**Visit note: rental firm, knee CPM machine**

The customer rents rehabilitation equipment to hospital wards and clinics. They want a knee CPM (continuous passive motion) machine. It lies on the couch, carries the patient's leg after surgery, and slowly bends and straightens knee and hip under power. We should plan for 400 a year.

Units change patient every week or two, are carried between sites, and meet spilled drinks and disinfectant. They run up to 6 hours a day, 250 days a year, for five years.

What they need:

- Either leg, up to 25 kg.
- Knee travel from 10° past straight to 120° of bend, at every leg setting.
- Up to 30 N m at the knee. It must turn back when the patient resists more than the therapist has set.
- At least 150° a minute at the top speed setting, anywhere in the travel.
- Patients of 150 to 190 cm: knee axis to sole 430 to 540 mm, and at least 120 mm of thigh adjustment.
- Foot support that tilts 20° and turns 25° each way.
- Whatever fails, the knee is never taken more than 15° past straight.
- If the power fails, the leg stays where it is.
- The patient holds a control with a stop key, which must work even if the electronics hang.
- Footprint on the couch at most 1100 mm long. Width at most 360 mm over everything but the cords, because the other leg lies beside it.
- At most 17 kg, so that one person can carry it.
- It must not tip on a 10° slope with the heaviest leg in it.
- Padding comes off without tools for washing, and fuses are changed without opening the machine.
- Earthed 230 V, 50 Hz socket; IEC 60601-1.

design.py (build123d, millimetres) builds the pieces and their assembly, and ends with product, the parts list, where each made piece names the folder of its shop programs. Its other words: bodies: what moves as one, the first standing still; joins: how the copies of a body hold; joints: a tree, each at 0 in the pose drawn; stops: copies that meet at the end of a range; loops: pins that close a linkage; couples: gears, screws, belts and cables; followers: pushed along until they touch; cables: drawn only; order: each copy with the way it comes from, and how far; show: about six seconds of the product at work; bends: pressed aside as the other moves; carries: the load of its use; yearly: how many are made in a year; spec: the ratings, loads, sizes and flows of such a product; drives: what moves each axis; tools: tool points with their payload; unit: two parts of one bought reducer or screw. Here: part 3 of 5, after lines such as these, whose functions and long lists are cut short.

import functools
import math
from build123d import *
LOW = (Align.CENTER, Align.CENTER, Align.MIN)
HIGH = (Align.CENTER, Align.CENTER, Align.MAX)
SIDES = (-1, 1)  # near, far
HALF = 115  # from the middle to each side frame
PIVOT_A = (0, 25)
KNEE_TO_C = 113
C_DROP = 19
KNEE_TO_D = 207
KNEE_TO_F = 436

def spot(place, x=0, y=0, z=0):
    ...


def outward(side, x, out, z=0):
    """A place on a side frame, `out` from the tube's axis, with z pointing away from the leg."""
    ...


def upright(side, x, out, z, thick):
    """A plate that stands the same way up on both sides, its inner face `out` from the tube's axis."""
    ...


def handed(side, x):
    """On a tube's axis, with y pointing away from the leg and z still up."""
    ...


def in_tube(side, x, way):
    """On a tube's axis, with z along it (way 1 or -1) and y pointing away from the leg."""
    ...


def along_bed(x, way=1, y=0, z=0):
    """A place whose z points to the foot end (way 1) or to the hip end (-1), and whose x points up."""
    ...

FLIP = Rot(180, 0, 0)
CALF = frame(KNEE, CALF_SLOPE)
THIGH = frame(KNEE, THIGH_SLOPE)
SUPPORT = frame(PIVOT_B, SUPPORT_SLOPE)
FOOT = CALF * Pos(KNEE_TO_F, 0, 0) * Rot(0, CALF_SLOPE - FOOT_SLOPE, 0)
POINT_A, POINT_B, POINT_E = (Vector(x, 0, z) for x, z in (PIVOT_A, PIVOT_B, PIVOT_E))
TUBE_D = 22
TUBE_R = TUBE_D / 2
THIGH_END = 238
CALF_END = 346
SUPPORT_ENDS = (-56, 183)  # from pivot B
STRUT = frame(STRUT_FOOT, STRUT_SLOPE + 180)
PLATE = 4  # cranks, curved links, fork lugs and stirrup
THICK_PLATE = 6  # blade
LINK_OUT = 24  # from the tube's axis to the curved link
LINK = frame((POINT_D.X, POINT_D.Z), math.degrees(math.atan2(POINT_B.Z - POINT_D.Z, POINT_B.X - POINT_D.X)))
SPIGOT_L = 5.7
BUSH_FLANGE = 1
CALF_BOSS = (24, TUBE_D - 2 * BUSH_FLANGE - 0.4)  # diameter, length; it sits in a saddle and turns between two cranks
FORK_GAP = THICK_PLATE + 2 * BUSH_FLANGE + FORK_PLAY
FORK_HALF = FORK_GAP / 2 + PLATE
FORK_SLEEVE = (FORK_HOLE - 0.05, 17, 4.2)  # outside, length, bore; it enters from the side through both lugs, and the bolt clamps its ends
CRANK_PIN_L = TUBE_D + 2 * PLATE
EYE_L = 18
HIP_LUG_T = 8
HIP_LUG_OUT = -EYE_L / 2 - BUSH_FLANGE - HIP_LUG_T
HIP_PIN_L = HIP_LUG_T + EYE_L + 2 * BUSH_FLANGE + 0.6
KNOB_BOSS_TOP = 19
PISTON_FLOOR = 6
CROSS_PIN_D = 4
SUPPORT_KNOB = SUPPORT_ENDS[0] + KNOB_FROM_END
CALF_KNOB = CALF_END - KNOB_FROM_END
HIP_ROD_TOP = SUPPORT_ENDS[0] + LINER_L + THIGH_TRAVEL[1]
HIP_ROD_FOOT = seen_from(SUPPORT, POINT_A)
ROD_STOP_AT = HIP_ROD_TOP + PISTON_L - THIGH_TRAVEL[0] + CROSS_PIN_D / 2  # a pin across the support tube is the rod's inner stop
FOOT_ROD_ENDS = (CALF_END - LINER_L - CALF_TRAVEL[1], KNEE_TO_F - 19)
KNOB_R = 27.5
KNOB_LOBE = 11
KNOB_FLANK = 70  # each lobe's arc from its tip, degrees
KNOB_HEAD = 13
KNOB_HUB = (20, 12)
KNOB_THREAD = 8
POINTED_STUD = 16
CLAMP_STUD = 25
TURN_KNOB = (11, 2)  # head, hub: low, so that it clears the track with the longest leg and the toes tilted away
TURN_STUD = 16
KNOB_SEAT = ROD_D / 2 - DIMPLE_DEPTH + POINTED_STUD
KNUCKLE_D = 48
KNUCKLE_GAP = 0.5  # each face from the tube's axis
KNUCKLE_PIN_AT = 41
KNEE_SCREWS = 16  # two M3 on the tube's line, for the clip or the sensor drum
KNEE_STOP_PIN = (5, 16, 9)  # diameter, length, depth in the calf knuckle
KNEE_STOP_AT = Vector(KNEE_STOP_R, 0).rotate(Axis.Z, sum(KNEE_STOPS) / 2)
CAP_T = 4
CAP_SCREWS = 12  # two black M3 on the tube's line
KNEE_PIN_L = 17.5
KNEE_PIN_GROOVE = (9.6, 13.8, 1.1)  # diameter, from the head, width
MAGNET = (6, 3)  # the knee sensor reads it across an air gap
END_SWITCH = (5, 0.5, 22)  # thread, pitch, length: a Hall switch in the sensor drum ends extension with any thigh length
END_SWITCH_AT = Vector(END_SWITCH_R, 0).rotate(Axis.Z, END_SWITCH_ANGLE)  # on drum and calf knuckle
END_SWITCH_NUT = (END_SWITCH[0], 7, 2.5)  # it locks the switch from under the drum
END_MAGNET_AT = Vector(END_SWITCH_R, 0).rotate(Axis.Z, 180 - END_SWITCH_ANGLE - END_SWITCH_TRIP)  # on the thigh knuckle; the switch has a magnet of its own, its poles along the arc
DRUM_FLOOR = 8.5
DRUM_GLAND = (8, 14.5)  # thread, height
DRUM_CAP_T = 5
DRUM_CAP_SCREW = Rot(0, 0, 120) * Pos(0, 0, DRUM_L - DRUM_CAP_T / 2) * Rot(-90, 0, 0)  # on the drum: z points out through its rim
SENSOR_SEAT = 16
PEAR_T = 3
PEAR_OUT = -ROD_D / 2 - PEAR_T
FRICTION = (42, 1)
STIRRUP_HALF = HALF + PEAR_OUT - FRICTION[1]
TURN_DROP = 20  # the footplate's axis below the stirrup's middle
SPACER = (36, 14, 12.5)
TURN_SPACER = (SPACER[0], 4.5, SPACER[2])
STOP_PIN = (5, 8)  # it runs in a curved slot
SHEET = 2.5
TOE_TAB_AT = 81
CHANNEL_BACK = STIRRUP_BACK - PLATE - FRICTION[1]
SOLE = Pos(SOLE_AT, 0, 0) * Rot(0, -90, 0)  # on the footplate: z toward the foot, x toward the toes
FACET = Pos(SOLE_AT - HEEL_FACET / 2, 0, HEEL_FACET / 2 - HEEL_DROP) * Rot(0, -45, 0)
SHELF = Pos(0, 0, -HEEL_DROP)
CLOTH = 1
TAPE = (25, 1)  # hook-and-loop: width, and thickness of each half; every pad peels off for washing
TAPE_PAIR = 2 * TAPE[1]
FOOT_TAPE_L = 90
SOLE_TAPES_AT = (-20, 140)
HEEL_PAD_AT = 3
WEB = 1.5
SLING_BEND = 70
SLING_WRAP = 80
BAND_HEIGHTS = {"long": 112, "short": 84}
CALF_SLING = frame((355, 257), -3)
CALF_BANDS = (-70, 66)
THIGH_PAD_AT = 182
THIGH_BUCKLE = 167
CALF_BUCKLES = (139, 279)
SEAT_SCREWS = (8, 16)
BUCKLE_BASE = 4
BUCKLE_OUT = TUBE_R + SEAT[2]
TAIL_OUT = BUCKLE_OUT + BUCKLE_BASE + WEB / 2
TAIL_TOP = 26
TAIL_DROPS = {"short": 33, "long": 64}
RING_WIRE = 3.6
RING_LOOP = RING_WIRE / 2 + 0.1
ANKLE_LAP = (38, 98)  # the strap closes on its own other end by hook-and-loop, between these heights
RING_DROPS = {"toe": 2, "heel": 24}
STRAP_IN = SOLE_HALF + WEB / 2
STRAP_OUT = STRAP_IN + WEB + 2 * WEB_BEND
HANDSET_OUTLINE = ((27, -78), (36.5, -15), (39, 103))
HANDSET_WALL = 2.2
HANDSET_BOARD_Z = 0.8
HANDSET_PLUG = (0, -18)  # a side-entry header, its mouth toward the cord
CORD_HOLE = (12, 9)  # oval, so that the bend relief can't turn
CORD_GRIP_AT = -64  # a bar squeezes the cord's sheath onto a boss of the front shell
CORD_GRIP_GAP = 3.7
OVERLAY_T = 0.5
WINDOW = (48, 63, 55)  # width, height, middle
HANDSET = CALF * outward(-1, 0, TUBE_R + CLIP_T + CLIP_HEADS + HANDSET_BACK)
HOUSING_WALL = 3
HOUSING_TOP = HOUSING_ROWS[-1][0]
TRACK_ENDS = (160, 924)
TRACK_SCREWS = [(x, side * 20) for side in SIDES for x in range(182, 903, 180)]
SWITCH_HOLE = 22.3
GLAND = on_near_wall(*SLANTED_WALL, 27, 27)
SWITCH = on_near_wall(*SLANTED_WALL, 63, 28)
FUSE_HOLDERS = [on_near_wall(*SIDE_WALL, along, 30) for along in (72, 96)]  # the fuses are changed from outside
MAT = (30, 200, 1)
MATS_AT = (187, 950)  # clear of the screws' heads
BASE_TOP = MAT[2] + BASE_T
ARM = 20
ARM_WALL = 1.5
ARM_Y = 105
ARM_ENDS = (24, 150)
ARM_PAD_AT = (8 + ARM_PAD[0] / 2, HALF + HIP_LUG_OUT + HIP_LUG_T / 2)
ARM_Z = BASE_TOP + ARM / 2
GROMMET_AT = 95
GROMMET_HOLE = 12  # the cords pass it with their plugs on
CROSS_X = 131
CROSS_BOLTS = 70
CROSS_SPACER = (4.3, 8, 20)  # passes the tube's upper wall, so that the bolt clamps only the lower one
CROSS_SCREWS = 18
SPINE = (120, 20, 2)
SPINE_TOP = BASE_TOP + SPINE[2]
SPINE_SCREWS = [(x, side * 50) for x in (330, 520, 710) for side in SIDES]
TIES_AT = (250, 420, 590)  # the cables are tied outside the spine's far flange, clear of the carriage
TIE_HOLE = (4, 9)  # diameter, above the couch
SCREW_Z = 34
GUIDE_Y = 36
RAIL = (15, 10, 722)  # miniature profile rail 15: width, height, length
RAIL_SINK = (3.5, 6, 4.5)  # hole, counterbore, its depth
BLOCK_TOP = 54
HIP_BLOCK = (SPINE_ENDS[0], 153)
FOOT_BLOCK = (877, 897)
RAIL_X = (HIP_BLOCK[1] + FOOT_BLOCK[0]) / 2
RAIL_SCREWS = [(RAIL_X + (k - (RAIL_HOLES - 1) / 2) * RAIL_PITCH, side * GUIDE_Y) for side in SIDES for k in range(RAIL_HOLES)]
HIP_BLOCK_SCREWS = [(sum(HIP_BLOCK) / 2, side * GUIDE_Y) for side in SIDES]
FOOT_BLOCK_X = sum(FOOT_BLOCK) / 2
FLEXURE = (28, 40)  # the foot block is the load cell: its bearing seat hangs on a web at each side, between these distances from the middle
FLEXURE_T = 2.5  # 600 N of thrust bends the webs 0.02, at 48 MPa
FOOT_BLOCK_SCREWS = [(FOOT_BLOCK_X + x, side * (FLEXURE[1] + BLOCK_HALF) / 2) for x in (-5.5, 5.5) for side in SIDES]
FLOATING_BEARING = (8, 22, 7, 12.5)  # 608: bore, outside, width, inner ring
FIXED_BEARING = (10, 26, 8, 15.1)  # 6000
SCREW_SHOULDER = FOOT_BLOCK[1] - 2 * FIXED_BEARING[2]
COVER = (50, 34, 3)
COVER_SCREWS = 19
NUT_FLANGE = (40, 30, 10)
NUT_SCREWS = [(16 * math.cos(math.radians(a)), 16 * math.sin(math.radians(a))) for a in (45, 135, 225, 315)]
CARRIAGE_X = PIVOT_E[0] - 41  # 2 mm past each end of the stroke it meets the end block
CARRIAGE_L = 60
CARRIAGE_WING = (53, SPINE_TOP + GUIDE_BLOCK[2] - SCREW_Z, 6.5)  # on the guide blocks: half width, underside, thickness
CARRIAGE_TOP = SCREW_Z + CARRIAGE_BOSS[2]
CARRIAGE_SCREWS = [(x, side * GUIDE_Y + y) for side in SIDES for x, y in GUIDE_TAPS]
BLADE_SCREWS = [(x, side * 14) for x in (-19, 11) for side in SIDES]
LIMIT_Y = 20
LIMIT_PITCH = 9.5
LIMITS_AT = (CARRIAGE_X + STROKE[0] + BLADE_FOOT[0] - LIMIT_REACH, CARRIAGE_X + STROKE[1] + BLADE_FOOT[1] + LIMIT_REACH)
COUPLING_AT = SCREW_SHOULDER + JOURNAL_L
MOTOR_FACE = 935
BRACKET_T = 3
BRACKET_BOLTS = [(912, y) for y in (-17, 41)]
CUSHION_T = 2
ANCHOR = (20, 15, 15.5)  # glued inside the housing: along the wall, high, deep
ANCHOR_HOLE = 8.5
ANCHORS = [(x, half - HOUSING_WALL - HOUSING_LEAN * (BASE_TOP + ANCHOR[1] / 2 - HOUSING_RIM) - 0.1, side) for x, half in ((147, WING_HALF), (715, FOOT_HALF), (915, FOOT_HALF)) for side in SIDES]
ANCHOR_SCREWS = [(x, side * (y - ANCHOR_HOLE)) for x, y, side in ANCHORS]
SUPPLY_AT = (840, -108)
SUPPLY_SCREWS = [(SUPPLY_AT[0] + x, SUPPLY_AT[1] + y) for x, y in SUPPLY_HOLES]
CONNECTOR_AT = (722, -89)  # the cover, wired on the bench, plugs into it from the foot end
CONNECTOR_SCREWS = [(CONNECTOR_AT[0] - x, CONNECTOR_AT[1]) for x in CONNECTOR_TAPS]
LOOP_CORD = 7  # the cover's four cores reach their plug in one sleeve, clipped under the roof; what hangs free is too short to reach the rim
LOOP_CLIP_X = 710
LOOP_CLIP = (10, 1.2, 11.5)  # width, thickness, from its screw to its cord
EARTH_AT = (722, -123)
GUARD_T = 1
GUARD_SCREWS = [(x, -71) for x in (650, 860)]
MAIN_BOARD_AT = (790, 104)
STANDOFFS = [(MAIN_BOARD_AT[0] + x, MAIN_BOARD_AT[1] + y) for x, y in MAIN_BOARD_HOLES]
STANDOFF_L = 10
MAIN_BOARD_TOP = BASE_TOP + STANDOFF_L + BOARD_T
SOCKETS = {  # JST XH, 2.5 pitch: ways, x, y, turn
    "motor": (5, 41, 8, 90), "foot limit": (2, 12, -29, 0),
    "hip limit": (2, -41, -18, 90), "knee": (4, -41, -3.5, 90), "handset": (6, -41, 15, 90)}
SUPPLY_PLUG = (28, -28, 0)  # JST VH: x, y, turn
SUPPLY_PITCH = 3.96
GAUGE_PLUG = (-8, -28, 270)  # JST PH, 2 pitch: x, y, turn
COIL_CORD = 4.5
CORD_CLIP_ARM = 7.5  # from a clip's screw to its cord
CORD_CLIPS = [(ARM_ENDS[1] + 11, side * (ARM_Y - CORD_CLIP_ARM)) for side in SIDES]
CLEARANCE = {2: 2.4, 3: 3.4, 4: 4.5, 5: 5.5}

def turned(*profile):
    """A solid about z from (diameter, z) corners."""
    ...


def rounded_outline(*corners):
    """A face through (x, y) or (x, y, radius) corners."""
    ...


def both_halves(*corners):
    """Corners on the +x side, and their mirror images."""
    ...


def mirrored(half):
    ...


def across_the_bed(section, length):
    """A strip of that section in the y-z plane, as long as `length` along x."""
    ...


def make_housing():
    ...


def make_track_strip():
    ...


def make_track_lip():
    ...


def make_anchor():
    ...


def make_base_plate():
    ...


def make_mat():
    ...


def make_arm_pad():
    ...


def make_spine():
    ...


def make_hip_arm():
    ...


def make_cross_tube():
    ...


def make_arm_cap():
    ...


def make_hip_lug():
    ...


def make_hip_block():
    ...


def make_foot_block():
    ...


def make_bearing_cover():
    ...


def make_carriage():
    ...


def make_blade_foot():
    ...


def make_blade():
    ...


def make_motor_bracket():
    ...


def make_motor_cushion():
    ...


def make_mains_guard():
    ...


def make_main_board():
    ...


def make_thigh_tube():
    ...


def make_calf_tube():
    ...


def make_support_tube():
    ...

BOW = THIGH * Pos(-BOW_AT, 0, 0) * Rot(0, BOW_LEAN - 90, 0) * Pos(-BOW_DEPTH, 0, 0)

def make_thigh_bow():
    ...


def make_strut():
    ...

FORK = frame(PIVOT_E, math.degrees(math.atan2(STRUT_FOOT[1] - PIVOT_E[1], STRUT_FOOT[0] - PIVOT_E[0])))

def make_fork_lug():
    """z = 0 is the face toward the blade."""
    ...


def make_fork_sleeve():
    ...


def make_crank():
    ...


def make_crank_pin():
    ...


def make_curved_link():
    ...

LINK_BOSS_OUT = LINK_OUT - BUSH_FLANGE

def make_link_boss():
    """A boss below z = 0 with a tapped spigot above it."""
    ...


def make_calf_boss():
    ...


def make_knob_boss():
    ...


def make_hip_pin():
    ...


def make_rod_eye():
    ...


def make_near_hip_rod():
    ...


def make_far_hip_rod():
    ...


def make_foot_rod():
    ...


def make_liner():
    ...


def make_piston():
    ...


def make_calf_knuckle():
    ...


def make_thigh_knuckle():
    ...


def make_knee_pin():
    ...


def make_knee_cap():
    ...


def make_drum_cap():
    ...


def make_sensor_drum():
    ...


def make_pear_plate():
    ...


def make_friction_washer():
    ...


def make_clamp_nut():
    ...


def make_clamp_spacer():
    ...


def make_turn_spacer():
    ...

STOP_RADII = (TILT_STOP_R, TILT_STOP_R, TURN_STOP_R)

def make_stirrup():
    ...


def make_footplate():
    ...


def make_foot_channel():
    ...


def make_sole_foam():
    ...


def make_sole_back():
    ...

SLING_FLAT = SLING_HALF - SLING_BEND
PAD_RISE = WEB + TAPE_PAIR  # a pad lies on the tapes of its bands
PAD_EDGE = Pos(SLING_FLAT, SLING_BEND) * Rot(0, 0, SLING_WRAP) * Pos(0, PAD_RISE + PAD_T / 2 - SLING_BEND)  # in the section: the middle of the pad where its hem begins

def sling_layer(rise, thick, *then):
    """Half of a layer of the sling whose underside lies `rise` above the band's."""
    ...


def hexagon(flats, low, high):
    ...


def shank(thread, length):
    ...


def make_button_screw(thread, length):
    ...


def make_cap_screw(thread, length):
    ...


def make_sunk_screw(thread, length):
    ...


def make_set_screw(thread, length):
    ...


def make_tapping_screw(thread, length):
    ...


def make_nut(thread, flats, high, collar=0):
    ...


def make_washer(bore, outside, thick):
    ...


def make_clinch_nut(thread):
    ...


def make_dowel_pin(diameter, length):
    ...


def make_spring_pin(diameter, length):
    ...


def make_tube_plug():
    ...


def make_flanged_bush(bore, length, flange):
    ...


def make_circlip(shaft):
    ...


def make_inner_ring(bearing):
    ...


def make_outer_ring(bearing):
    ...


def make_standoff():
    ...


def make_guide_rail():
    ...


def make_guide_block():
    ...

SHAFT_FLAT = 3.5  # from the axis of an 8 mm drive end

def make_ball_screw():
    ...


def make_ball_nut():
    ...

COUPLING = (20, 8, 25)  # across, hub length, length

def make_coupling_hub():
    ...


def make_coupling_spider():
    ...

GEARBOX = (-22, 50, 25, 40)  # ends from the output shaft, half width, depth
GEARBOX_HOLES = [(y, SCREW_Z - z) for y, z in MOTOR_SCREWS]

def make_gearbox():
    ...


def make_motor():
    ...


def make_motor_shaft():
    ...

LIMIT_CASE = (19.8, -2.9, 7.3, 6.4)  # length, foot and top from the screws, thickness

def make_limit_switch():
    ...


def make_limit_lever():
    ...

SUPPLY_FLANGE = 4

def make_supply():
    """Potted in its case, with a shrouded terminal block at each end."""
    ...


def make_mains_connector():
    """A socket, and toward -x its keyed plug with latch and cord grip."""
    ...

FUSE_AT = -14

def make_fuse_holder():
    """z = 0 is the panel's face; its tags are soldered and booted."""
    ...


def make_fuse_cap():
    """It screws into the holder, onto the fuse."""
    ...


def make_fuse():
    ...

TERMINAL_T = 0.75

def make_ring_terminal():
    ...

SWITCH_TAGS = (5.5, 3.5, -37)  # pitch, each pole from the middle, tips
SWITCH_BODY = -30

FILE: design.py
def make_switch_body():
    with BuildPart() as body:
        add(turned((0, SWITCH_BODY), (20, SWITCH_BODY), (20, -16), (22, -16), (22, 0), (25, 0), (25, 1.4), (23.4, 2.2), (17.2, 2.2), (17.2, -3.4), (0, -3.4)))
        with Locations(*[(k * SWITCH_TAGS[0], pole * SWITCH_TAGS[1], SWITCH_TAGS[2]) for k in (0, 1) for pole in SIDES]):
            Box(0.5, 2.8, 7, align=LOW)
    return body.part


def make_switch_button():
    with BuildPart() as button:
        add(turned((0, -0.3), (17, -0.3), (17, 2.2), (16.4, 2.5), (0, 2.5)))
        with Locations((0, 0, 2.1)):
            add(make_washer(12, 13.5, 1), mode=Mode.SUBTRACT)  # the ring in its face
    return button.part


RECEPTACLE_L = 16


def make_receptacle():
    """A fully insulated push-on receptacle; its mouth is at z = 0, and its core leaves below."""
    with BuildPart() as receptacle:
        with BuildSketch():
            RectangleRounded(3.6, 5.6, 1)
        extrude(amount=-RECEPTACLE_L)
        Box(0.46, 2.8, 7, align=HIGH, mode=Mode.SUBTRACT)  # its contact grips the tag
        with Locations((0, 0, -7)):
            Cylinder(2.2 / 2, RECEPTACLE_L, align=HIGH, mode=Mode.SUBTRACT)
    return receptacle.part


SWITCH_EARTH = (17, 7, 0.5)  # its tab from the axis, the tab's height, thickness
SWITCH_NUT = (22, 25, 3)  # one holds the button in the wall; a second clamps tag and toothed washer against the first, metal to metal
TOOTHED_WASHER = (SWITCH_HOLE, 28, 0.5)


def make_toothed_washer():
    """As drawn flat by its nut."""
    bore, _, thick = TOOTHED_WASHER
    with BuildPart() as washer:
        add(make_washer(*TOOTHED_WASHER))
        with PolarLocations(bore / 2, 14):
            Box(2.4, 2, thick, align=LOW, mode=Mode.SUBTRACT)
    return washer.part


def make_switch_earth():
    out, high, thick = SWITCH_EARTH
    with BuildPart() as tag:
        with BuildSketch():
            Circle(13.5)
            Rectangle(4.8, out, align=(Align.CENTER, Align.MIN))
            Circle(SWITCH_HOLE / 2, mode=Mode.SUBTRACT)
        extrude(amount=thick)
        with Locations((0, out, 0)):
            Box(4.8, thick, high, align=LOW)
    return tag.part


MAINS_CORD = 6.5


def make_gland():
    """Body, seal and dome nut, as tightened."""
    with BuildPart() as gland:
        add(turned((0, -7), (10.6, -7), (12, -6.3), (12, 0), (15, 0), (15, 1), (12.4, 1), (12.4, 6), (14.4, 6), (14.4, 16), (12.6, 19.4), (9.4, 21), (0, 21)))
        add(hexagon(15, 1, 5))
        add(hexagon(15, 6, 13.4))
        Hole(MAINS_CORD / 2)
    return gland.part


def make_drum_gland():
    thread = DRUM_GLAND[0]
    with BuildPart() as gland:
        add(turned((0, -5), (thread - 1, -5), (thread, -4.5), (thread, 0), (9, 0), (9, 12), (7, 14), (0, 14)))
        add(hexagon(11, 0, 3))
        add(hexagon(11, 5, 11))
        Hole(COIL_CORD / 2)
    return gland.part


CORD_CLIP_T = 1
CORD_CLIP_AXIS = CORD_CLIP_T + COIL_CORD / 2


def p_clip(cord, screw, width, thick, arm):
    """A P-clip on its screw; the cord runs along x."""
    with BuildPart() as clip:
        with BuildSketch(Plane.YZ):
            with Locations((-width / 2, 0)):
                Rectangle(arm + width / 2, 2 * thick, align=Align.MIN)
            with Locations((arm, thick + cord / 2)):
                Circle(thick + cord / 2)
                Circle(cord / 2, mode=Mode.SUBTRACT)
        extrude(amount=width / 2, both=True)
        Hole(CLEARANCE[screw] / 2)
    return clip.part


def make_cord_clip():
    return p_clip(COIL_CORD, 3, 8, CORD_CLIP_T, CORD_CLIP_ARM)


def make_loop_clip():
    return p_clip(LOOP_CORD, 4, *LOOP_CLIP)


TIE = (2.5, 1, 4.5, 3.5)  # width, thickness, head across, head high


def make_cable_tie():
    """Through the hole in the spine's flange, over its edge and round the cables."""
    width, thick, head, high = TIE
    inner, outer = SPINE[0] / 2 - SPINE[2], SPINE[0] / 2 + COIL_CORD + 0.2
    low, top = TIE_HOLE[1] + 1.5, BASE_TOP + SPINE[1]
    with BuildPart() as tie:
        add(across_the_bed(rounded_outline((inner - thick, low - thick, thick), (outer + thick, low - thick, 3), (outer + thick, top + thick, 3), (inner - thick, top + thick, thick)), width))
        add(across_the_bed(rounded_outline((inner, low), (outer, low, 2), (outer, top, 2), (inner, top)), width), mode=Mode.SUBTRACT)
        with Locations((0, inner + head / 2, top)):
            Box(head, head, high, align=LOW)
    return tie.part


def make_cord_stop():
    """A cable tie drawn tight on the mains cord's sheath."""
    width, thick, head, high = TIE
    with BuildPart() as tie:
        add(make_washer(MAINS_CORD, MAINS_CORD + 2 * thick, width))
        with Locations((0, MAINS_CORD / 2 + high / 2 + 0.2, 0)):
            Box(head, high, head, align=LOW)
    return tie.part


def make_grommet():
    """Its skin is pierced for the cord, and stretches over the plug."""
    lip, wall, skin = 2, ARM_WALL, 0.8
    with BuildPart() as grommet:
        add(turned((COIL_CORD, lip), (16, lip), (16, 0), (GROMMET_HOLE, 0), (GROMMET_HOLE, -wall), (16, -wall), (16, -wall - lip), (8, -wall - lip), (8, lip - skin), (COIL_CORD, lip - skin)))
        fillet(grommet.edges().filter_by(GeomType.CIRCLE).filter_by(lambda e: e.radius > GROMMET_HOLE / 2 + 1), 0.8)
    return grommet.part


PLUG_END = 62


def make_mains_plug():
    with BuildPart() as plug:
        add(turned((0, 0), (36.8, 0), (36.8, 17.5), (39.5, 17.5), (39.5, 21.5), (20, 38), (12.5, 38), (9, PLUG_END), (0, PLUG_END)))
        with GridLocations(0, 40, 1, 2):
            Box(9, 9.6, 17.5, align=LOW, mode=Mode.SUBTRACT)
        with GridLocations(19, 0, 2, 1):
            Cylinder(4.8 / 2, 19, align=HIGH)
        fillet(plug.edges().group_by(Axis.Z)[0], 1.6)
    return plug.part


SOCKET_H = 9.8


def make_socket(ways):
    """A JST XH header with its keyed plug."""
    span = 2.5 * (ways - 1)
    with BuildPart() as socket:
        Box(span + 4.9, 5.75, 7, align=LOW)
        Box(span + 3.2, 4, SOCKET_H, align=LOW)
    return socket.part


SIDE_SOCKET = (-2.3, 9.2, 6.1)  # back and mouth from its pins, height
SIDE_PLUG = (12, 3.4)  # where the cores leave: from the pins, above the board


def make_side_socket():
    """A six-way JST XH side-entry header with its keyed plug, which points along +y."""
    back, mouth, high = SIDE_SOCKET
    with BuildPart() as socket:
        with Locations((0, back, 0)):
            Box(17.4, mouth - back, high, align=(Align.CENTER, Align.MIN, Align.MIN))
        with Locations((0, *SIDE_PLUG)):
            Box(15.7, SOCKET_H, 4, align=(Align.CENTER, Align.MAX, Align.CENTER))
    return socket.part


SUPPLY_SOCKET_H = 16.5


def make_supply_socket():
    """A two-way JST VH header with its latching plug, which fits no other socket of the board. The latch is toward +y."""
    with BuildPart() as socket:
        with Locations((0, -1.4, 0)):
            Box(SUPPLY_PITCH + 3.9, 6.8, SUPPLY_SOCKET_H, align=LOW)
        with Locations((0, 2.85, 0)):
            Box(5.5, 1.7, 9.4, align=LOW)
        with Locations((0, 3.85, 5)):
            Box(4, 3.7, 10, align=LOW)
    return socket.part


GAUGE_SOCKET_H = 8


def make_gauge_socket():
    """A four-way JST PH header with its keyed plug, which fits no other socket of the board."""
    with BuildPart() as socket:
        Box(9.9, 4.5, 6, align=LOW)
        Box(8.2, 3.2, GAUGE_SOCKET_H, align=LOW)
    return socket.part


GAUGE = (9, 16, 0.5)  # along the web, up, thickness
GAUGE_TERMINAL = (7, 5, 3)


def make_thrust_gauge():
    """A sealed foil bridge; its lead leaves the potted terminal along +y."""
    with BuildPart() as gauge:
        Box(*GAUGE, align=LOW)
        with Locations((0, GAUGE[1] / 2, 0)):
            Box(*GAUGE_TERMINAL, align=(Align.CENTER, Align.MAX, Align.MIN))
    return gauge.part


def make_end_switch():
    """A threaded barrel; z = 0 is its sensing face."""
    with BuildPart() as switch:
        Cylinder(END_SWITCH[0] / 2, END_SWITCH[2], align=LOW)
        chamfer(switch.edges().filter_by(GeomType.CIRCLE), 0.3)
    return switch.part


SENSOR_NOSE = 7.5
SENSOR_FLANGE = 2
SENSOR_BACK = (22, 9)


def make_knee_sensor():
    """z = 0 is the underside of its flange; its nose faces the magnet, 1.5 away."""
    with BuildPart() as sensor:
        with BuildSketch():
            SlotCenterToCenter(2 * KNEE_SCREWS, 7)
            with GridLocations(2 * KNEE_SCREWS, 0, 2, 1):
                Circle(3.2 / 2, mode=Mode.SUBTRACT)
        extrude(amount=SENSOR_FLANGE)
        Cylinder(SENSOR_BACK[0] / 2, SENSOR_BACK[1], align=LOW)
        Cylinder(SENSOR_SEAT / 2 - 0.03, SENSOR_NOSE, align=HIGH)
        chamfer(sensor.edges().group_by(Axis.Z)[0], 0.5)
    return sensor.part


def make_magnet():
    with BuildPart() as magnet:
        Cylinder(MAGNET[0] / 2, MAGNET[1], align=LOW)
    return magnet.part


DISPLAY = (55, 77, 4)


def make_display():
    """z = 0 is the face that is stuck to the shell; the cover glass fills the window."""
    with BuildPart() as display:
        Box(*DISPLAY, align=HIGH)
        with BuildSketch():
            RectangleRounded(WINDOW[0] - 0.4, WINDOW[1] - 0.4, 1)
        extrude(amount=HANDSET_WALL - OVERLAY_T)
    return display.part


RELIEF_L = 25
RELIEF_FLANGE = (28, 14)


def make_strain_relief():
    wall = HANDSET_WALL + 0.3
    with BuildPart() as relief:
        add(turned((0, 0), (11, 0), (7, RELIEF_L), (0, RELIEF_L)))
        for top, depth, lip in ((0, wall, 0), (-wall, 2, 4)):
            with BuildSketch(Plane.XY.offset(top)):
                SlotOverall(*[size + lip for size in CORD_HOLE])
            extrude(amount=-depth)
        with BuildSketch():
            RectangleRounded(*RELIEF_FLANGE, 5)
        with BuildSketch(Plane.XY.offset(6)):
            RectangleRounded(18, 12, 5)
        loft()
        Hole(COIL_CORD / 2)
    return relief.part

# Bought: knobs, buckles, rings, tapes and zip


def knob(stud, head=KNOB_HEAD, hub_l=KNOB_HUB[1]):
    """A four-lobed grip above z = 0 and its M8 stud below."""
    hub, radius, lobe = KNOB_HUB[0], KNOB_R, KNOB_LOBE
    flank = Vector(radius - lobe, 0) + Vector(lobe, 0).rotate(Axis.Z, KNOB_FLANK)
    hollow = (flank.X - flank.Y) / (math.sin(math.radians(KNOB_FLANK)) - math.cos(math.radians(KNOB_FLANK)))
    waist = flank + Vector(hollow, 0).rotate(Axis.Z, KNOB_FLANK) - Vector(hollow, 0).rotate(Axis.Z, 45)
    with BuildPart() as part:
        with BuildSketch(Plane.XY.offset(hub_l)):
            with BuildLine():
                for turn in range(0, 360, 90):
                    ThreePointArc(*[p.rotate(Axis.Z, turn) for p in (Vector(flank.X, -flank.Y), Vector(radius, 0), flank)])
                    ThreePointArc(*[p.rotate(Axis.Z, turn) for p in (flank, waist, Vector(flank.Y, flank.X))])
            make_face()
        extrude(amount=head)
        fillet(part.edges().group_by(Axis.Z)[-1], 3)
        fillet(part.edges().group_by(Axis.Z)[0], 2)
        Cylinder(hub / 2, hub_l, align=LOW)
        add(turned(*stud, (KNOB_THREAD, 0), (0, 0)))
    return part.part


def make_pointed_knob():
    return knob([(0, -POINTED_STUD), (KNOB_THREAD, 0.3 * KNOB_THREAD - POINTED_STUD)])


def make_clamp_knob():
    return knob(shank(KNOB_THREAD, CLAMP_STUD))


def make_turn_knob():
    return knob(shank(KNOB_THREAD, TURN_STUD), *TURN_KNOB)


BUCKLE = (36, 31, 6, 31, 12.5)  # width, between its cheeks, lower edge, top, depth
BUCKLE_HINGE = (BUCKLE_OUT + 9, 22)


def make_buckle():
    """On a tube's axis: y points away from the leg, z up."""
    width, inside, low, top, deep = BUCKLE
    back, front = BUCKLE_OUT, BUCKLE_OUT + deep
    with BuildPart() as buckle:
        add(across_the_bed(rounded_outline((back, low), (front - 2, low, 3), (front, top, 4), (back, top, 1)), width))
        add(across_the_bed(rounded_outline((back + BUCKLE_BASE, low), (front, low), (front, top - 4), (back, top - 4), (back, TAIL_TOP - 3), (back + BUCKLE_BASE, TAIL_TOP - 3)), inside), mode=Mode.SUBTRACT)
        with Locations(along_bed(0, y=BUCKLE_HINGE[0], z=BUCKLE_HINGE[1])):
            Cylinder(3.1 / 2, width - 2, mode=Mode.SUBTRACT)
        with Locations(*[Pos(side * SEAT_SCREWS[0], back, SEAT_SCREWS[1]) * Rot(-90, 0, 0) for side in SIDES]):
            Cylinder(3 / 2, BUCKLE_BASE, align=LOW, mode=Mode.SUBTRACT)
    return buckle.part


def make_buckle_lever():
    width, inside, low, top, deep = BUCKLE
    cam, front = TAIL_OUT + WEB / 2 - 0.3, BUCKLE_OUT + deep - 0.5  # the cam bites into the webbing
    with BuildPart() as lever:
        add(across_the_bed(rounded_outline((front - 3.5, low - 2, 0.8), (front - 1, low - 2, 0.8), (front, top - 5, 3), (cam, top - 5, 2), (cam, top - 13, 1), (front - 3.5, top - 16, 2)), inside - 0.6))
        with Locations(along_bed(0, y=BUCKLE_HINGE[0], z=BUCKLE_HINGE[1])):
            Cylinder(3 / 2, width - 2.4)
    return lever.part


def wire_ring(width, drop, corner, bow):
    """A ring that hangs in the x-z plane from its straight bar on the x axis; sizes on the wire's middle."""
    with BuildPart() as ring:
        with BuildSketch(Plane.XZ, mode=Mode.PRIVATE) as line:
            add(rounded_outline(*both_halves((width / 2, -drop, bow), (width / 2, 0, corner))))
        with BuildSketch(Plane.YZ):
            Circle(RING_WIRE / 2)
        sweep(path=line.sketch.faces()[0].outer_wire())
    return ring.part


def make_d_ring():
    return wire_ring(39, 28, 4, 19)


def make_foot_ring():
    return wire_ring(39, 26, 4, 6)


def make_tape(length):
    with BuildPart() as tape:
        Box(TAPE[0], length, TAPE[1], align=LOW)
    return tape.part


def make_sling_tape(rise):
    """It follows the band's curve."""
    return across_the_bed(mirrored(sling_layer(rise, TAPE[1])), TAPE[0])


ZIP_T = 1.2


def make_zip():
    lean = 62
    with BuildPart() as part:
        add(across_the_bed(mirrored(sling_layer(PAD_RISE - ZIP_T, ZIP_T)), 6))
        with Locations(Pos(0, -SLING_FLAT, SLING_BEND) * Rot(-lean, 0, 0) * Pos(0, 0, PAD_RISE - 0.6 - SLING_BEND)):
            Box(8, 9, 3.5, align=HIGH)
            with Locations((0, 8, -2.5)):
                Box(5, 20, 1, align=HIGH)
    return part.part


# Where the pieces sit

SCREW_LINE = Pos(0, 0, SCREW_Z)
CARRIAGE = Pos(CARRIAGE_X, 0, SCREW_Z)
NUT = CARRIAGE * along_bed(CARRIAGE_L / 2, -1)
COUPLING_HUBS = [SCREW_LINE * along_bed(COUPLING_AT), SCREW_LINE * along_bed(COUPLING_AT + COUPLING[2], -1) * Rot(0, 0, 90)]
GEAR_MOTOR = SCREW_LINE * along_bed(MOTOR_FACE, -1) * Rot(0, 0, 90)
BEARING_SEATS = [SCREW_LINE * along_bed(SCREW_SHOULDER + k * FIXED_BEARING[2]) for k in range(2)]
FLOATING_SEAT = SCREW_LINE * along_bed(HIP_BLOCK[1], -1)
LIMITS = [Pos(LIMITS_AT[0], LIMIT_Y, BLOCK_TOP) * Rot(0, 0, -90), Pos(LIMITS_AT[1], LIMIT_Y, BLOCK_TOP + LIMIT_CASE[3]) * Rot(0, 0, -90) * FLIP]
POWER = Pos(*SUPPLY_AT, BASE_TOP)
CONNECTOR_PLACE = Pos(*CONNECTOR_AT, BASE_TOP) * Rot(0, 0, 180)
LOOP_SEAT = Pos(LOOP_CLIP_X, CONNECTOR_AT[1] + LOOP_CLIP[2], HOUSING_TOP - HOUSING_WALL - ANCHOR[1])  # the underside of an anchor that is glued to the roof
LOOP_AXIS = spot(LOOP_SEAT, 0, -LOOP_CLIP[2], -LOOP_CLIP[1] - LOOP_CORD / 2)
ANCHOR_PLACES = [*[Pos(x, side * y, BASE_TOP) * Rot(0, 0, 90 - 90 * side) for x, y, side in ANCHORS], LOOP_SEAT * Pos(0, ANCHOR_HOLE, 0)]
EARTH_NUT = 3.2
EARTH_TAG = Pos(*EARTH_AT, BASE_TOP + EARTH_NUT) * Rot(0, 0, 180)
SWITCH_BACK = SWITCH * Pos(0, 0, -HOUSING_WALL) * FLIP
SWITCH_TAG = SWITCH_BACK * Pos(0, 0, SWITCH_NUT[2] + TOOTHED_WASHER[2])
CORD_STOP = GLAND * Pos(0, 0, -HOUSING_WALL - 5) * FLIP
FORK_AXIS = Pos(POINT_E) * Rot(-90, 0, 0)
FORK_ENDS = [FORK_AXIS * Pos(0, 0, -FORK_HALF) * FLIP, FORK_AXIS * Pos(0, 0, FORK_SLEEVE[1] - FORK_HALF)]  # of the sleeve: near, far
M4_WASHER = (4.3, 9, 0.8)
SOCKET_PLACES = {name: Pos(MAIN_BOARD_AT[0] + x, MAIN_BOARD_AT[1] + y, MAIN_BOARD_TOP) * Rot(0, 0, turn) for name, (_, x, y, turn) in SOCKETS.items()}
SUPPLY_SOCKET = Pos(*MAIN_BOARD_AT, MAIN_BOARD_TOP) * Pos(*SUPPLY_PLUG[:2]) * Rot(0, 0, SUPPLY_PLUG[2])
GAUGE_SOCKET = Pos(*MAIN_BOARD_AT, MAIN_BOARD_TOP) * Pos(*GAUGE_PLUG[:2]) * Rot(0, 0, GAUGE_PLUG[2])
THRUST_GAUGE = along_bed(FOOT_BLOCK_X + FLEXURE_T / 2, 1, sum(FLEXURE) / 2, SCREW_Z + 4) * Rot(0, 0, -90)
ARMS = [Pos(0, side * ARM_Y, ARM_Z) * Rot(-90 * side, 0, 0) for side in SIDES]
GROMMETS = [arm * Pos(GROMMET_AT, 0, ARM / 2) for arm in ARMS]
MAINS_PLUG = along_bed(960, -1, -235, 39.5 / 2)
LINK_PIVOTS = [place * outward(side, x, 0) for side in SIDES for place, x in ((SUPPORT, 0), (THIGH, -KNEE_TO_D))]  # B and D, near then far
CRANK_PIVOTS = [CALF * outward(side, KNEE_TO_C, 0, -C_DROP) for side in SIDES]
CRANK_FACES = [place * turn for place in CRANK_PIVOTS for turn in (Pos(), FLIP)]  # outward and inward, near then far
HIP_PIVOTS = [outward(side, PIVOT_A[0], 0, PIVOT_A[1]) for side in SIDES]
KNEES = [CALF * outward(side, 0, 0) for side in SIDES]
SPIGOTS = [place * Pos(0, 0, LINK_BOSS_OUT) for place in LINK_PIVOTS]
PIVOT_ENDS = [*[place * Pos(0, 0, SPIGOT_L) for place in SPIGOTS], *[place * Pos(0, 0, CRANK_PIN_L / 2) for place in CRANK_FACES]]
PIVOT_WASHER = (5.3, 15, 1)
HIP_WASHER = (6.6, 22, 2)
ROD_ENDS = [*[SUPPORT * in_tube(side, HIP_ROD_TOP, 1) for side in SIDES], *[CALF * in_tube(side, FOOT_ROD_ENDS[0], -1) for side in SIDES]]
LINERS = [*[SUPPORT * in_tube(side, SUPPORT_ENDS[0], 1) for side in SIDES], *[CALF * in_tube(side, CALF_END, -1) for side in SIDES]]
PLUGS = [*[SUPPORT * in_tube(side, SUPPORT_ENDS[1], -1) for side in SIDES], *[THIGH * in_tube(side, -THIGH_END, 1) for side in SIDES]]
LOCKS = [place * outward(side, x, 0) for place, x in ((SUPPORT, SUPPORT_KNOB), (CALF, CALF_KNOB)) for side in SIDES]
LOCK_TURNS = (16, -16, 26, -26)
DRUM = KNEES[1] * Pos(0, 0, TUBE_R)
SENSOR = DRUM * Pos(0, 0, DRUM_FLOOR)
END_SWITCH_FACE = KNEES[1] * Pos(END_SWITCH_AT) * Pos(0, 0, KNUCKLE_GAP)
THIGH_KNUCKLES = [THIGH * outward(side, 0, 0) * Rot(0, 180, 0) for side in SIDES]
DRUM_RIM = DRUM * DRUM_CAP_SCREW
DRUM_CAP = DRUM_RIM * Rot(0, -90, 0) * Rot(-90, 0, 0) * Pos(0, 0, -DRUM_CAP_T / 2)
DRUM_OUTLET = DRUM * Pos(0, KNUCKLE_D / 2, DRUM_GLAND[1]) * Rot(-90, 0, 0)
CLIP = KNEES[0] * Pos(0, 0, TUBE_R)
RELIEF = HANDSET * Pos(0, HANDSET_OUTLINE[0][1], 0) * Rot(90, 0, 0)
HANDSET_SOCKET = HANDSET * Pos(*HANDSET_PLUG, HANDSET_BOARD_Z) * FLIP
CORD_GRIP = HANDSET * Pos(0, CORD_GRIP_AT, -CORD_GRIP_GAP / 2) * FLIP
CLAMPS = [*[FOOT * outward(side, 0, STIRRUP_HALF - PLATE - HALF) for side in SIDES], FOOT * along_bed(CHANNEL_BACK - SHEET, z=-TURN_DROP)]  # the clamp nuts' shoulders
CLAMP_INNER = (PLATE, PLATE, SHEET)  # from there to the friction washer
CLAMP_GRIPS = (PLATE + FRICTION[1] + PEAR_T, PLATE + FRICTION[1] + PEAR_T, SHEET + FRICTION[1] + PLATE)
CLAMP_TURNS = (-3, 3, 25)
THIGH_SLING = THIGH * Pos(-THIGH_PAD_AT, 0, 2 - BAND_HEIGHTS["long"])
SLINGS = {"thigh": THIGH_SLING, "calf": CALF_SLING}
BAND_PLACES = [THIGH_SLING * Pos(THIGH_PAD_AT - THIGH_BUCKLE, 0, 0), *[CALF_SLING * Pos(x, 0, 0) for x in CALF_BANDS]]
HEMS = [Rot(0, 0, 90 - 90 * side) * Pos(0, PAD_EDGE.position.X, PAD_EDGE.position.Y) * Rot(SLING_WRAP, 0, 0) for side in SIDES]
BUCKLE_ROWS = [(THIGH, -THIGH_BUCKLE, "short", 177), (CALF, CALF_BUCKLES[0], "short", 0), (CALF, CALF_BUCKLES[1], "long", 0)]  # link, place, strap, how far its ring is turned up
BUCKLES = [place * handed(side, x) for place, x, _, _ in BUCKLE_ROWS for side in SIDES]
D_RINGS = [place * handed(side, x) * Pos(0, TAIL_OUT + WEB / 2 + RING_LOOP, -TAIL_DROPS[strap]) * Rot(up, 0, 0) for place, x, strap, up in BUCKLE_ROWS for side in SIDES]
TOE_TABS = [FOOT * SOLE * Pos(TOE_TAB_AT, 0, 0) * Rot(0, 0, 90 - 90 * side) for side in SIDES]
HEEL_TABS = [FOOT * FACET * Rot(0, 0, 90 - 90 * side) for side in SIDES]
FOOT_RINGS = [tab * Pos(0, STRAP_OUT + WEB / 2 + RING_LOOP, -RING_DROPS[name]) for name, tabs in (("toe", TOE_TABS), ("heel", HEEL_TABS)) for tab in tabs]
HEEL_SEATS = [FOOT * FACET, FOOT * SHELF * Pos(HEEL_PAD_AT, 0, 0)]
FOOT_TAPES = [*[FOOT * SOLE * Pos(x, 0, 0) for x in SOLE_TAPES_AT], *HEEL_SEATS]
SOLE_PAD, *HEEL_PADS = (place * Pos(0, 0, TAPE_PAIR) for place in (FOOT * SOLE, *HEEL_SEATS))
ANKLE_TAPE = HEEL_TABS[0] * Pos(0, STRAP_IN + WEB / 2, sum(ANKLE_LAP) / 2) * Rot(-90, 0, 0)


def from_beneath(places):
    return [Pos(x, y, MAT[2]) * FLIP for x, y in places]


def lifted(places, by):
    return [place * Pos(0, 0, by) for place in places]


if __name__ == "__main__":
    assembly = Compound(children=[
        Pos(0, 0, MAT[2]) * make_base_plate(),  # Base plate-1
        *[Pos(x, 0, 0) * make_mat() for x in MATS_AT],  # Mat
        *[Pos(ARM_PAD_AT[0], side * ARM_PAD_AT[1], 0) * make_arm_pad() for side in SIDES],  # Arm pad
        Pos(0, 0, BASE_TOP) * make_spine(),  # Spine-1
        *[place * make_sunk_screw(4, 8) for place in from_beneath(SPINE_SCREWS)],  # Spine screw
        *[Pos(x, y, SPINE_TOP) * make_clinch_nut(4) for x, y in SPINE_SCREWS],  # Spine nut
        *[Pos(x, 0, 0) * make_cable_tie() for x in TIES_AT],  # Cable tie
        Pos(CROSS_X, 0, ARM_Z) * Rot(0, 0, 90) * make_cross_tube(),  # Cross tube-1
        *[place * make_hip_arm() for place in ARMS],  # Hip arm
        *[along_bed(ARM_ENDS[0], -1, side * ARM_Y, ARM_Z) * make_arm_cap() for side in SIDES],  # Arm cap
        *[upright(side, PIVOT_A[0], HIP_LUG_OUT, PIVOT_A[1], HIP_LUG_T) * make_hip_lug() for side in SIDES],  # Hip lug
        *[place * make_hip_pin() for place in lifted(HIP_PIVOTS, HIP_LUG_OUT)],  # Hip pin
        *[place * make_grommet() for place in GROMMETS],  # Grommet
        *[place * make_sunk_screw(4, 30) for place in from_beneath((CROSS_X, side * CROSS_BOLTS) for side in SIDES)],  # Cross tube bolt
        *[along_bed(CROSS_X + ARM / 2 - ARM_WALL, -1, side * CROSS_SCREWS, ARM_Z) * make_button_screw(5, 12) for side in SIDES],  # Cross tube screw
        *[Pos(CROSS_X, side * CROSS_BOLTS, BASE_TOP + ARM_WALL) * make_washer(*CROSS_SPACER) for side in SIDES],  # Cross tube spacer
        *[Pos(CROSS_X, side * CROSS_BOLTS, BASE_TOP + ARM_WALL + CROSS_SPACER[2]) * make_nut(4, 7, 3.2, 1.8) for side in SIDES],  # Cross tube nut
        Pos() * make_hip_block(),  # Hip block-1
        Pos() * make_foot_block(),  # Foot block-1
        THRUST_GAUGE * make_thrust_gauge(),  # Thrust gauge-1
        *[place * make_sunk_screw(4, 16) for place in from_beneath(HIP_BLOCK_SCREWS + FOOT_BLOCK_SCREWS)],  # Block screw
        *[Pos(RAIL_X, side * GUIDE_Y, SPINE_TOP) * make_guide_rail() for side in SIDES],  # Guide rail
        *[Pos(x, y, SPINE_TOP + RAIL[1] - RAIL_SINK[2]) * make_cap_screw(3, 10) for x, y in RAIL_SCREWS],  # Rail screw
        *[Pos(x, y, BASE_TOP) * FLIP * make_clinch_nut(3) for x, y in RAIL_SCREWS],  # Rail nut
        SCREW_LINE * along_bed(SCREW_SHOULDER, -1) * make_ball_screw(),  # Ball screw-1
        NUT * make_ball_nut(),  # Ball nut-1
        *[NUT * Pos(x, y, -NUT_FLANGE[2]) * FLIP * make_button_screw(4, 16) for x, y in NUT_SCREWS],  # Ball nut screw
        *[place * make_inner_ring(FIXED_BEARING) for place in BEARING_SEATS],  # Fixed bearing inner
        *[place * make_outer_ring(FIXED_BEARING) for place in BEARING_SEATS],  # Fixed bearing outer
        FLOATING_SEAT * make_inner_ring(FLOATING_BEARING),  # Floating bearing inner-1
        FLOATING_SEAT * make_outer_ring(FLOATING_BEARING),  # Floating bearing outer-1
        FLOATING_SEAT * Pos(0, 0, FLOATING_BEARING[2]) * make_circlip(8),  # Screw circlip-1
        SCREW_LINE * along_bed(FOOT_BLOCK[1]) * Rot(0, 0, 90) * make_bearing_cover(),  # Bearing cover-1
        *[along_bed(FOOT_BLOCK[1] + COVER[2], 1, side * COVER_SCREWS, SCREW_Z) * make_cap_screw(4, 10) for side in SIDES],  # Cover screw
        SCREW_LINE * along_bed(FOOT_BLOCK[1]) * make_nut(10, 16, 8),  # Bearing nut-1
        CARRIAGE * make_carriage(),  # Carriage-1
        *[Pos(CARRIAGE_X, side * GUIDE_Y, SPINE_TOP) * make_guide_block() for side in SIDES],  # Guide block
        *[CARRIAGE * Pos(x, y, sum(CARRIAGE_WING[1:])) * make_cap_screw(3, 10) for x, y in CARRIAGE_SCREWS],  # Carriage screw
        Pos(CARRIAGE_X, 0, CARRIAGE_TOP) * make_blade_foot(),  # Blade foot-1
        Pos(POINT_E) * Pos(0, THICK_PLATE / 2, 0) * Rot(90, 0, 0) * make_blade(),  # Blade-1
        *[Pos(CARRIAGE_X + x, y, CARRIAGE_TOP + PLATE) * make_cap_screw(5, 12) for x, y in BLADE_SCREWS],  # Blade screw
        *[Pos(POINT_E) * Pos(0, side * THICK_PLATE / 2, 0) * Rot(-90 * side, 0, 0) * make_flanged_bush(6, 4, 12) for side in SIDES],  # Blade bush
        *[place * make_limit_switch() for place in LIMITS],  # Limit switch
        *[place * make_limit_lever() for place in LIMITS],  # Limit lever
        *[Pos(x, LIMIT_Y + side * LIMIT_PITCH / 2, BLOCK_TOP + LIMIT_CASE[3]) * make_cap_screw(2, 12) for x in LIMITS_AT for side in SIDES],  # Limit screw
        *[place * make_coupling_hub() for place in COUPLING_HUBS],  # Coupling hub
        COUPLING_HUBS[0] * make_coupling_spider(),  # Coupling spider-1
        *[place * along_bed(SHAFT_FLAT + 6, z=COUPLING[1] / 2) * make_set_screw(4, 6) for place in COUPLING_HUBS],  # Coupling screw
        GEAR_MOTOR * make_gearbox(),  # Gearbox-1
        GEAR_MOTOR * make_motor(),  # Motor-1
        GEAR_MOTOR * make_motor_shaft(),  # Gearbox shaft-1
        Pos() * make_motor_bracket(),  # Motor bracket-1
        Pos(0, 0, BASE_TOP) * make_motor_cushion(),  # Motor cushion-1
        *[GEAR_MOTOR * Pos(x, y, -GEARBOX[3]) * FLIP * make_button_screw(5, 45) for x, y in GEARBOX_HOLES],  # Motor screw
        *[GEAR_MOTOR * Pos(x, y, BRACKET_T) * make_clinch_nut(5) for x, y in GEARBOX_HOLES],  # Motor nut
        *[place * make_sunk_screw(4, 16) for place in from_beneath(BRACKET_BOLTS)],  # Bracket bolt
        *[Pos(x, y, BASE_TOP + CUSHION_T + BRACKET_T) * make_nut(4, 7, 3.2, 1.8) for x, y in BRACKET_BOLTS],  # Bracket nut
        POWER * make_supply(),  # Power supply-1
        *[place * make_sunk_screw(3, 12) for place in from_beneath(SUPPLY_SCREWS)],  # Supply screw
        *[Pos(x, y, BASE_TOP + SUPPLY_FLANGE) * make_nut(3, 5.5, 2.4, 1.6) for x, y in SUPPLY_SCREWS],  # Supply nut
        CONNECTOR_PLACE * make_mains_connector(),  # Mains connector-1
        *[place * make_sunk_screw(3, 6) for place in from_beneath(CONNECTOR_SCREWS)],  # Connector screw
        Pos() * make_mains_guard(),  # Mains guard-1
        *[place * make_sunk_screw(3, 10) for place in from_beneath(GUARD_SCREWS)],  # Guard screw
        *[Pos(x, y, BASE_TOP + GUARD_T) * make_nut(3, 5.5, 2.4, 1.6) for x, y in GUARD_SCREWS],  # Guard nut
        Pos(*EARTH_AT, MAT[2]) * FLIP * make_sunk_screw(4, 16),  # Earth stud-1
        Pos(*EARTH_AT, BASE_TOP) * make_nut(4, 7, EARTH_NUT),  # Earth nut-1
        EARTH_TAG * make_ring_terminal(),  # Earth tag-1
        EARTH_TAG * Pos(0, 0, TERMINAL_T) * make_nut(4, 7, 3.2, 1.8),  # Earth lock nut-1
        *[Pos(x, y, BASE_TOP) * make_standoff() for x, y in STANDOFFS],  # Standoff
        *[place * make_sunk_screw(3, 8) for place in from_beneath(STANDOFFS)],  # Standoff screw
        Pos(*MAIN_BOARD_AT, BASE_TOP + STANDOFF_L) * make_main_board(),  # Main board-1
        *[Pos(x, y, MAIN_BOARD_TOP) * make_button_screw(3, 6) for x, y in STANDOFFS],  # Board screw
        *[SOCKET_PLACES[name] * make_socket(2) for name in ("foot limit", "hip limit")],  # Two-way socket
        SOCKET_PLACES["knee"] * make_socket(4),  # Four-way socket-1
        SOCKET_PLACES["motor"] * make_socket(5),  # Five-way socket-1
        SOCKET_PLACES["handset"] * make_socket(6),  # Six-way socket-1
        SUPPLY_SOCKET * make_supply_socket(),  # Supply socket-1
        GAUGE_SOCKET * make_gauge_socket(),  # Gauge socket-1
        *[Pos(x, y, BASE_TOP) * Rot(0, 0, 90 - 90 * side) * make_cord_clip() for (x, y), side in zip(CORD_CLIPS, SIDES)],  # Cord clip
        *[place * make_sunk_screw(3, 10) for place in from_beneath(CORD_CLIPS)],  # Cord clip screw
        *[Pos(x, y, BASE_TOP + 2 * CORD_CLIP_T) * make_nut(3, 5.5, 2.4, 1.6) for x, y in CORD_CLIPS],  # Cord clip nut
        Pos() * make_housing(),  # Housing-1
        *[place * make_anchor() for place in ANCHOR_PLACES],  # Anchor
        LOOP_SEAT * FLIP * make_loop_clip(),  # Loop clip-1
        LOOP_SEAT * FLIP * Pos(0, 0, 2 * LOOP_CLIP[1]) * make_washer(*M4_WASHER),  # Loop clip washer-1
        LOOP_SEAT * FLIP * Pos(0, 0, 2 * LOOP_CLIP[1] + M4_WASHER[2]) * make_button_screw(4, 12),  # Loop clip screw-1
        *[place * make_sunk_screw(4, 16) for place in from_beneath(ANCHOR_SCREWS)],  # Anchor screw
        *[Pos(sum(TRACK_ENDS) / 2, 0, HOUSING_TOP) * Rot(0, 0, 90 - 90 * side) * make_track_strip() for side in SIDES],  # Track strip
        *[Pos(sum(TRACK_ENDS) / 2, 0, HOUSING_TOP) * Rot(0, 0, 90 - 90 * side) * make_track_lip() for side in SIDES],  # Track lip
        *[Pos(x, y, HOUSING_TOP - HOUSING_WALL) * FLIP * make_tapping_screw(2.9, 8) for x, y in TRACK_SCREWS],  # Track screw
        SWITCH * make_switch_body(),  # Mains switch-1
        SWITCH * make_switch_button(),  # Mains button-1
        *[SWITCH * Pos(k * SWITCH_TAGS[0], pole * SWITCH_TAGS[1], SWITCH_BODY) * make_receptacle() for k in (0, 1) for pole in SIDES],  # Switch receptacle
        *[place * make_nut(*SWITCH_NUT) for place in (SWITCH_BACK, SWITCH_TAG * Pos(0, 0, SWITCH_EARTH[2]))],  # Switch nut
        SWITCH_BACK * Pos(0, 0, SWITCH_NUT[2]) * make_toothed_washer(),  # Switch washer-1
        SWITCH_TAG * make_switch_earth(),  # Switch earth tag-1
        GLAND * make_gland(),  # Gland-1
        GLAND * Pos(0, 0, -HOUSING_WALL) * FLIP * make_nut(12, 18, 5),  # Gland nut-1
        CORD_STOP * make_cord_stop(),  # Cord stop-1
        *[place * make_fuse_holder() for place in FUSE_HOLDERS],  # Fuse holder
        *[place * Pos(0, 0, -HOUSING_WALL) * FLIP * make_nut(12, 15, 4) for place in FUSE_HOLDERS],  # Fuse holder nut
        *[place * make_fuse() for place in lifted(FUSE_HOLDERS, FUSE_AT)],  # Fuse
        *[place * make_fuse_cap() for place in FUSE_HOLDERS],  # Fuse cap
        MAINS_PLUG * make_mains_plug(),  # Mains plug-1
        STRUT * make_strut(),  # Strut-1
        *[FORK * Pos(0, side * FORK_GAP / 2, 0) * Rot(-90 * side, 0, 0) * make_fork_lug() for side in SIDES],  # Fork lug
        FORK_ENDS[0] * FLIP * make_fork_sleeve(),  # Fork sleeve-1
        *[place * make_washer(*M4_WASHER) for place in FORK_ENDS],  # Fork washer
        FORK_ENDS[0] * Pos(0, 0, M4_WASHER[2]) * make_button_screw(4, 25),  # Fork screw-1
        FORK_ENDS[1] * Pos(0, 0, M4_WASHER[2]) * make_nut(4, 7, 3.2, 1.8),  # Fork nut-1
        *[CALF * Pos(0, side * HALF, 0) * Rot(90 - 90 * side, 0, 0) * make_calf_tube() for side in SIDES],  # Calf tube
        *[CALF * upright(side, KNEE_TO_C, -CALF_BOSS[1] / 2, -C_DROP, CALF_BOSS[1]) * make_calf_boss() for side in SIDES],  # Calf boss
        *[place * make_flanged_bush(8, 7.5, 15) for place in lifted(CRANK_FACES, CALF_BOSS[1] / 2)],  # Boss bush
        *[place * make_calf_knuckle() for place in KNEES],  # Calf knuckle
        *[THIGH * Pos(0, side * HALF, 0) * make_thigh_tube() for side in SIDES],  # Thigh tube
        BOW * make_thigh_bow(),  # Thigh bow-1
        *[place * make_thigh_knuckle() for place in THIGH_KNUCKLES],  # Thigh knuckle
        *[place * Pos(x, side * HALF, TUBE_R) * make_spring_pin(CROSS_PIN_D, TUBE_D) for place, x in ((CALF, KNUCKLE_PIN_AT), (THIGH, -KNUCKLE_PIN_AT)) for side in SIDES],  # Knuckle pin
        *[place * FLIP * make_flanged_bush(10, 7, 18) for place in lifted(KNEES, KNUCKLE_GAP)],  # Knee bush
        *[place * make_knee_pin() for place in lifted(KNEES, CAP_T - TUBE_R)],  # Knee pin

        *[place * make_circlip(10) for place in lifted(KNEES, CAP_T - TUBE_R + KNEE_PIN_GROOVE[1])],  # Knee circlip
        *[CALF * outward(side, KNEE_STOP_AT.X, KNUCKLE_GAP + KNEE_STOP_PIN[2], KNEE_STOP_AT.Y) * FLIP * make_dowel_pin(*KNEE_STOP_PIN[:2]) for side in SIDES],  # Knee stop
        *[THIGH * outward(side, 0, -TUBE_R) * make_knee_cap() for side in SIDES],  # Knee cap
        *[THIGH * outward(side, way * CAP_SCREWS, -TUBE_R) * FLIP * make_sunk_screw(3, 10) for side in SIDES for way in SIDES],  # Knee cap screw
        KNEES[1] * Pos(0, 0, CAP_T - TUBE_R + KNEE_PIN_L - MAGNET[1]) * make_magnet(),  # Sensor magnet-1
        THIGH_KNUCKLES[1] * Pos(END_MAGNET_AT) * Pos(0, 0, KNUCKLE_GAP) * make_magnet(),  # Sensor magnet-2
        END_SWITCH_FACE * make_end_switch(),  # Knee end switch-1
        DRUM * Pos(END_SWITCH_AT) * FLIP * make_nut(*END_SWITCH_NUT),  # End switch nut-1
        DRUM * make_sensor_drum(),  # Sensor drum-1
        *[SENSOR * Pos(side * KNEE_SCREWS, 0, SENSOR_FLANGE) * make_cap_screw(3, 16) for side in SIDES],  # Drum screw
        DRUM_OUTLET * make_drum_gland(),  # Drum gland-1
        SENSOR * make_knee_sensor(),  # Knee sensor-1
        DRUM_CAP * make_drum_cap(),  # Drum cap-1
        DRUM_RIM * Pos(0, 0, KNUCKLE_D / 2) * make_cap_screw(2, 8),  # Drum cap screw-1
        *[SUPPORT * outward(side, 0, 0) * make_support_tube() for side in SIDES],  # Support tube
        *[SUPPORT * upright(side, 0, out, 0, PLATE) * make_crank() for side in SIDES for out in (TUBE_R, -TUBE_R - PLATE)],  # Crank
        *[place * make_crank_pin() for place in lifted(CRANK_PIVOTS, -CRANK_PIN_L / 2)],  # Crank pin
        *[place * make_link_boss() for place in SPIGOTS],  # Link boss
        *[LINK * upright(side, 0, LINK_OUT, 0, PLATE) * make_curved_link() for side in SIDES],  # Curved link
        *[place * FLIP * make_flanged_bush(8, 5.5, 15) for place in lifted(SPIGOTS, BUSH_FLANGE)],  # Pivot bush
        *[place * make_washer(*PIVOT_WASHER) for place in PIVOT_ENDS],  # Pivot washer
        *[place * make_button_screw(5, 10) for place in lifted(PIVOT_ENDS, PIVOT_WASHER[2])],  # Pivot screw
        SUPPORT * Pos(0, -HALF, 0) * make_near_hip_rod(),  # Near hip rod-1
        SUPPORT * Pos(0, HALF, 0) * make_far_hip_rod(),  # Far hip rod-1
        *[SUPPORT * upright(side, HIP_ROD_FOOT[0], -EYE_L / 2, HIP_ROD_FOOT[1], EYE_L) * make_rod_eye() for side in SIDES],  # Rod eye
        *[place * turn * Pos(0, 0, EYE_L / 2) * make_flanged_bush(12, 9, 20) for place in HIP_PIVOTS for turn in (Pos(), FLIP)],  # Eye bush
        *[place * make_washer(*HIP_WASHER) for place in lifted(HIP_PIVOTS, HIP_LUG_OUT + HIP_PIN_L)],  # Hip washer
        *[place * make_button_screw(6, 12) for place in lifted(HIP_PIVOTS, HIP_LUG_OUT + HIP_PIN_L + HIP_WASHER[2])],  # Hip screw
        *[place * make_liner() for place in LINERS],  # Liner
        *[place * make_piston() for place in ROD_ENDS],  # Piston
        *[place * make_cap_screw(5, 16) for place in lifted(ROD_ENDS, PISTON_FLOOR)],  # Piston screw
        *[place * make_tube_plug() for place in PLUGS],  # Tube plug
        *[SUPPORT * Pos(ROD_STOP_AT, side * HALF, TUBE_R) * make_spring_pin(CROSS_PIN_D, TUBE_D) for side in SIDES],  # Rod stop
        *[place * make_knob_boss() for place in lifted(LOCKS, KNOB_BOSS_TOP)],  # Knob boss
        *[place * Rot(0, 0, turn) * make_pointed_knob() for place, turn in zip(lifted(LOCKS, KNOB_SEAT), LOCK_TURNS)],  # Length knob
        *[CALF * outward(side, 0, 0) * make_foot_rod() for side in SIDES],  # Foot rod
        *[CALF * upright(side, KNEE_TO_F, PEAR_OUT, 0, PEAR_T) * make_pear_plate() for side in SIDES],  # Pear plate
        FOOT * make_stirrup(),  # Stirrup-1
        FOOT * make_foot_channel(),  # Foot channel-1
        FOOT * make_footplate(),  # Footplate-1
        *[place * make_clamp_nut() for place in CLAMPS],  # Clamp nut
        *[place * Pos(0, 0, z) * make_friction_washer() for place, z in zip(CLAMPS, CLAMP_INNER)],  # Friction washer
        *[place * Pos(radius, 0, STOP_PIN[1] - 0.5) * Rot(0, 0, 90) * make_spring_pin(*STOP_PIN) for place, radius in zip(CLAMPS, STOP_RADII)],  # Stop pin
        *[place * make_clamp_spacer() for place in lifted(CLAMPS[:2], CLAMP_GRIPS[0])],  # Clamp spacer
        CLAMPS[2] * Pos(0, 0, CLAMP_GRIPS[2]) * make_turn_spacer(),  # Turn spacer-1
        *[place * Rot(0, 0, turn) * make_clamp_knob() for place, turn in zip(lifted(CLAMPS[:2], CLAMP_GRIPS[0] + SPACER[1]), CLAMP_TURNS)],  # Clamp knob
        CLAMPS[2] * Pos(0, 0, CLAMP_GRIPS[2] + TURN_SPACER[1]) * Rot(0, 0, CLAMP_TURNS[2]) * make_turn_knob(),  # Turn knob-1
        *[place * make_tape(FOOT_TAPE_L) for place in FOOT_TAPES],  # Foot hook tape
        *[place * make_tape(FOOT_TAPE_L) for place in lifted(FOOT_TAPES, TAPE[1])],  # Foot loop tape
        SOLE_PAD * make_sole_back(),  # Sole back-1
        SOLE_PAD * Pos(0, 0, CLOTH) * make_sole_foam(),  # Sole foam-1
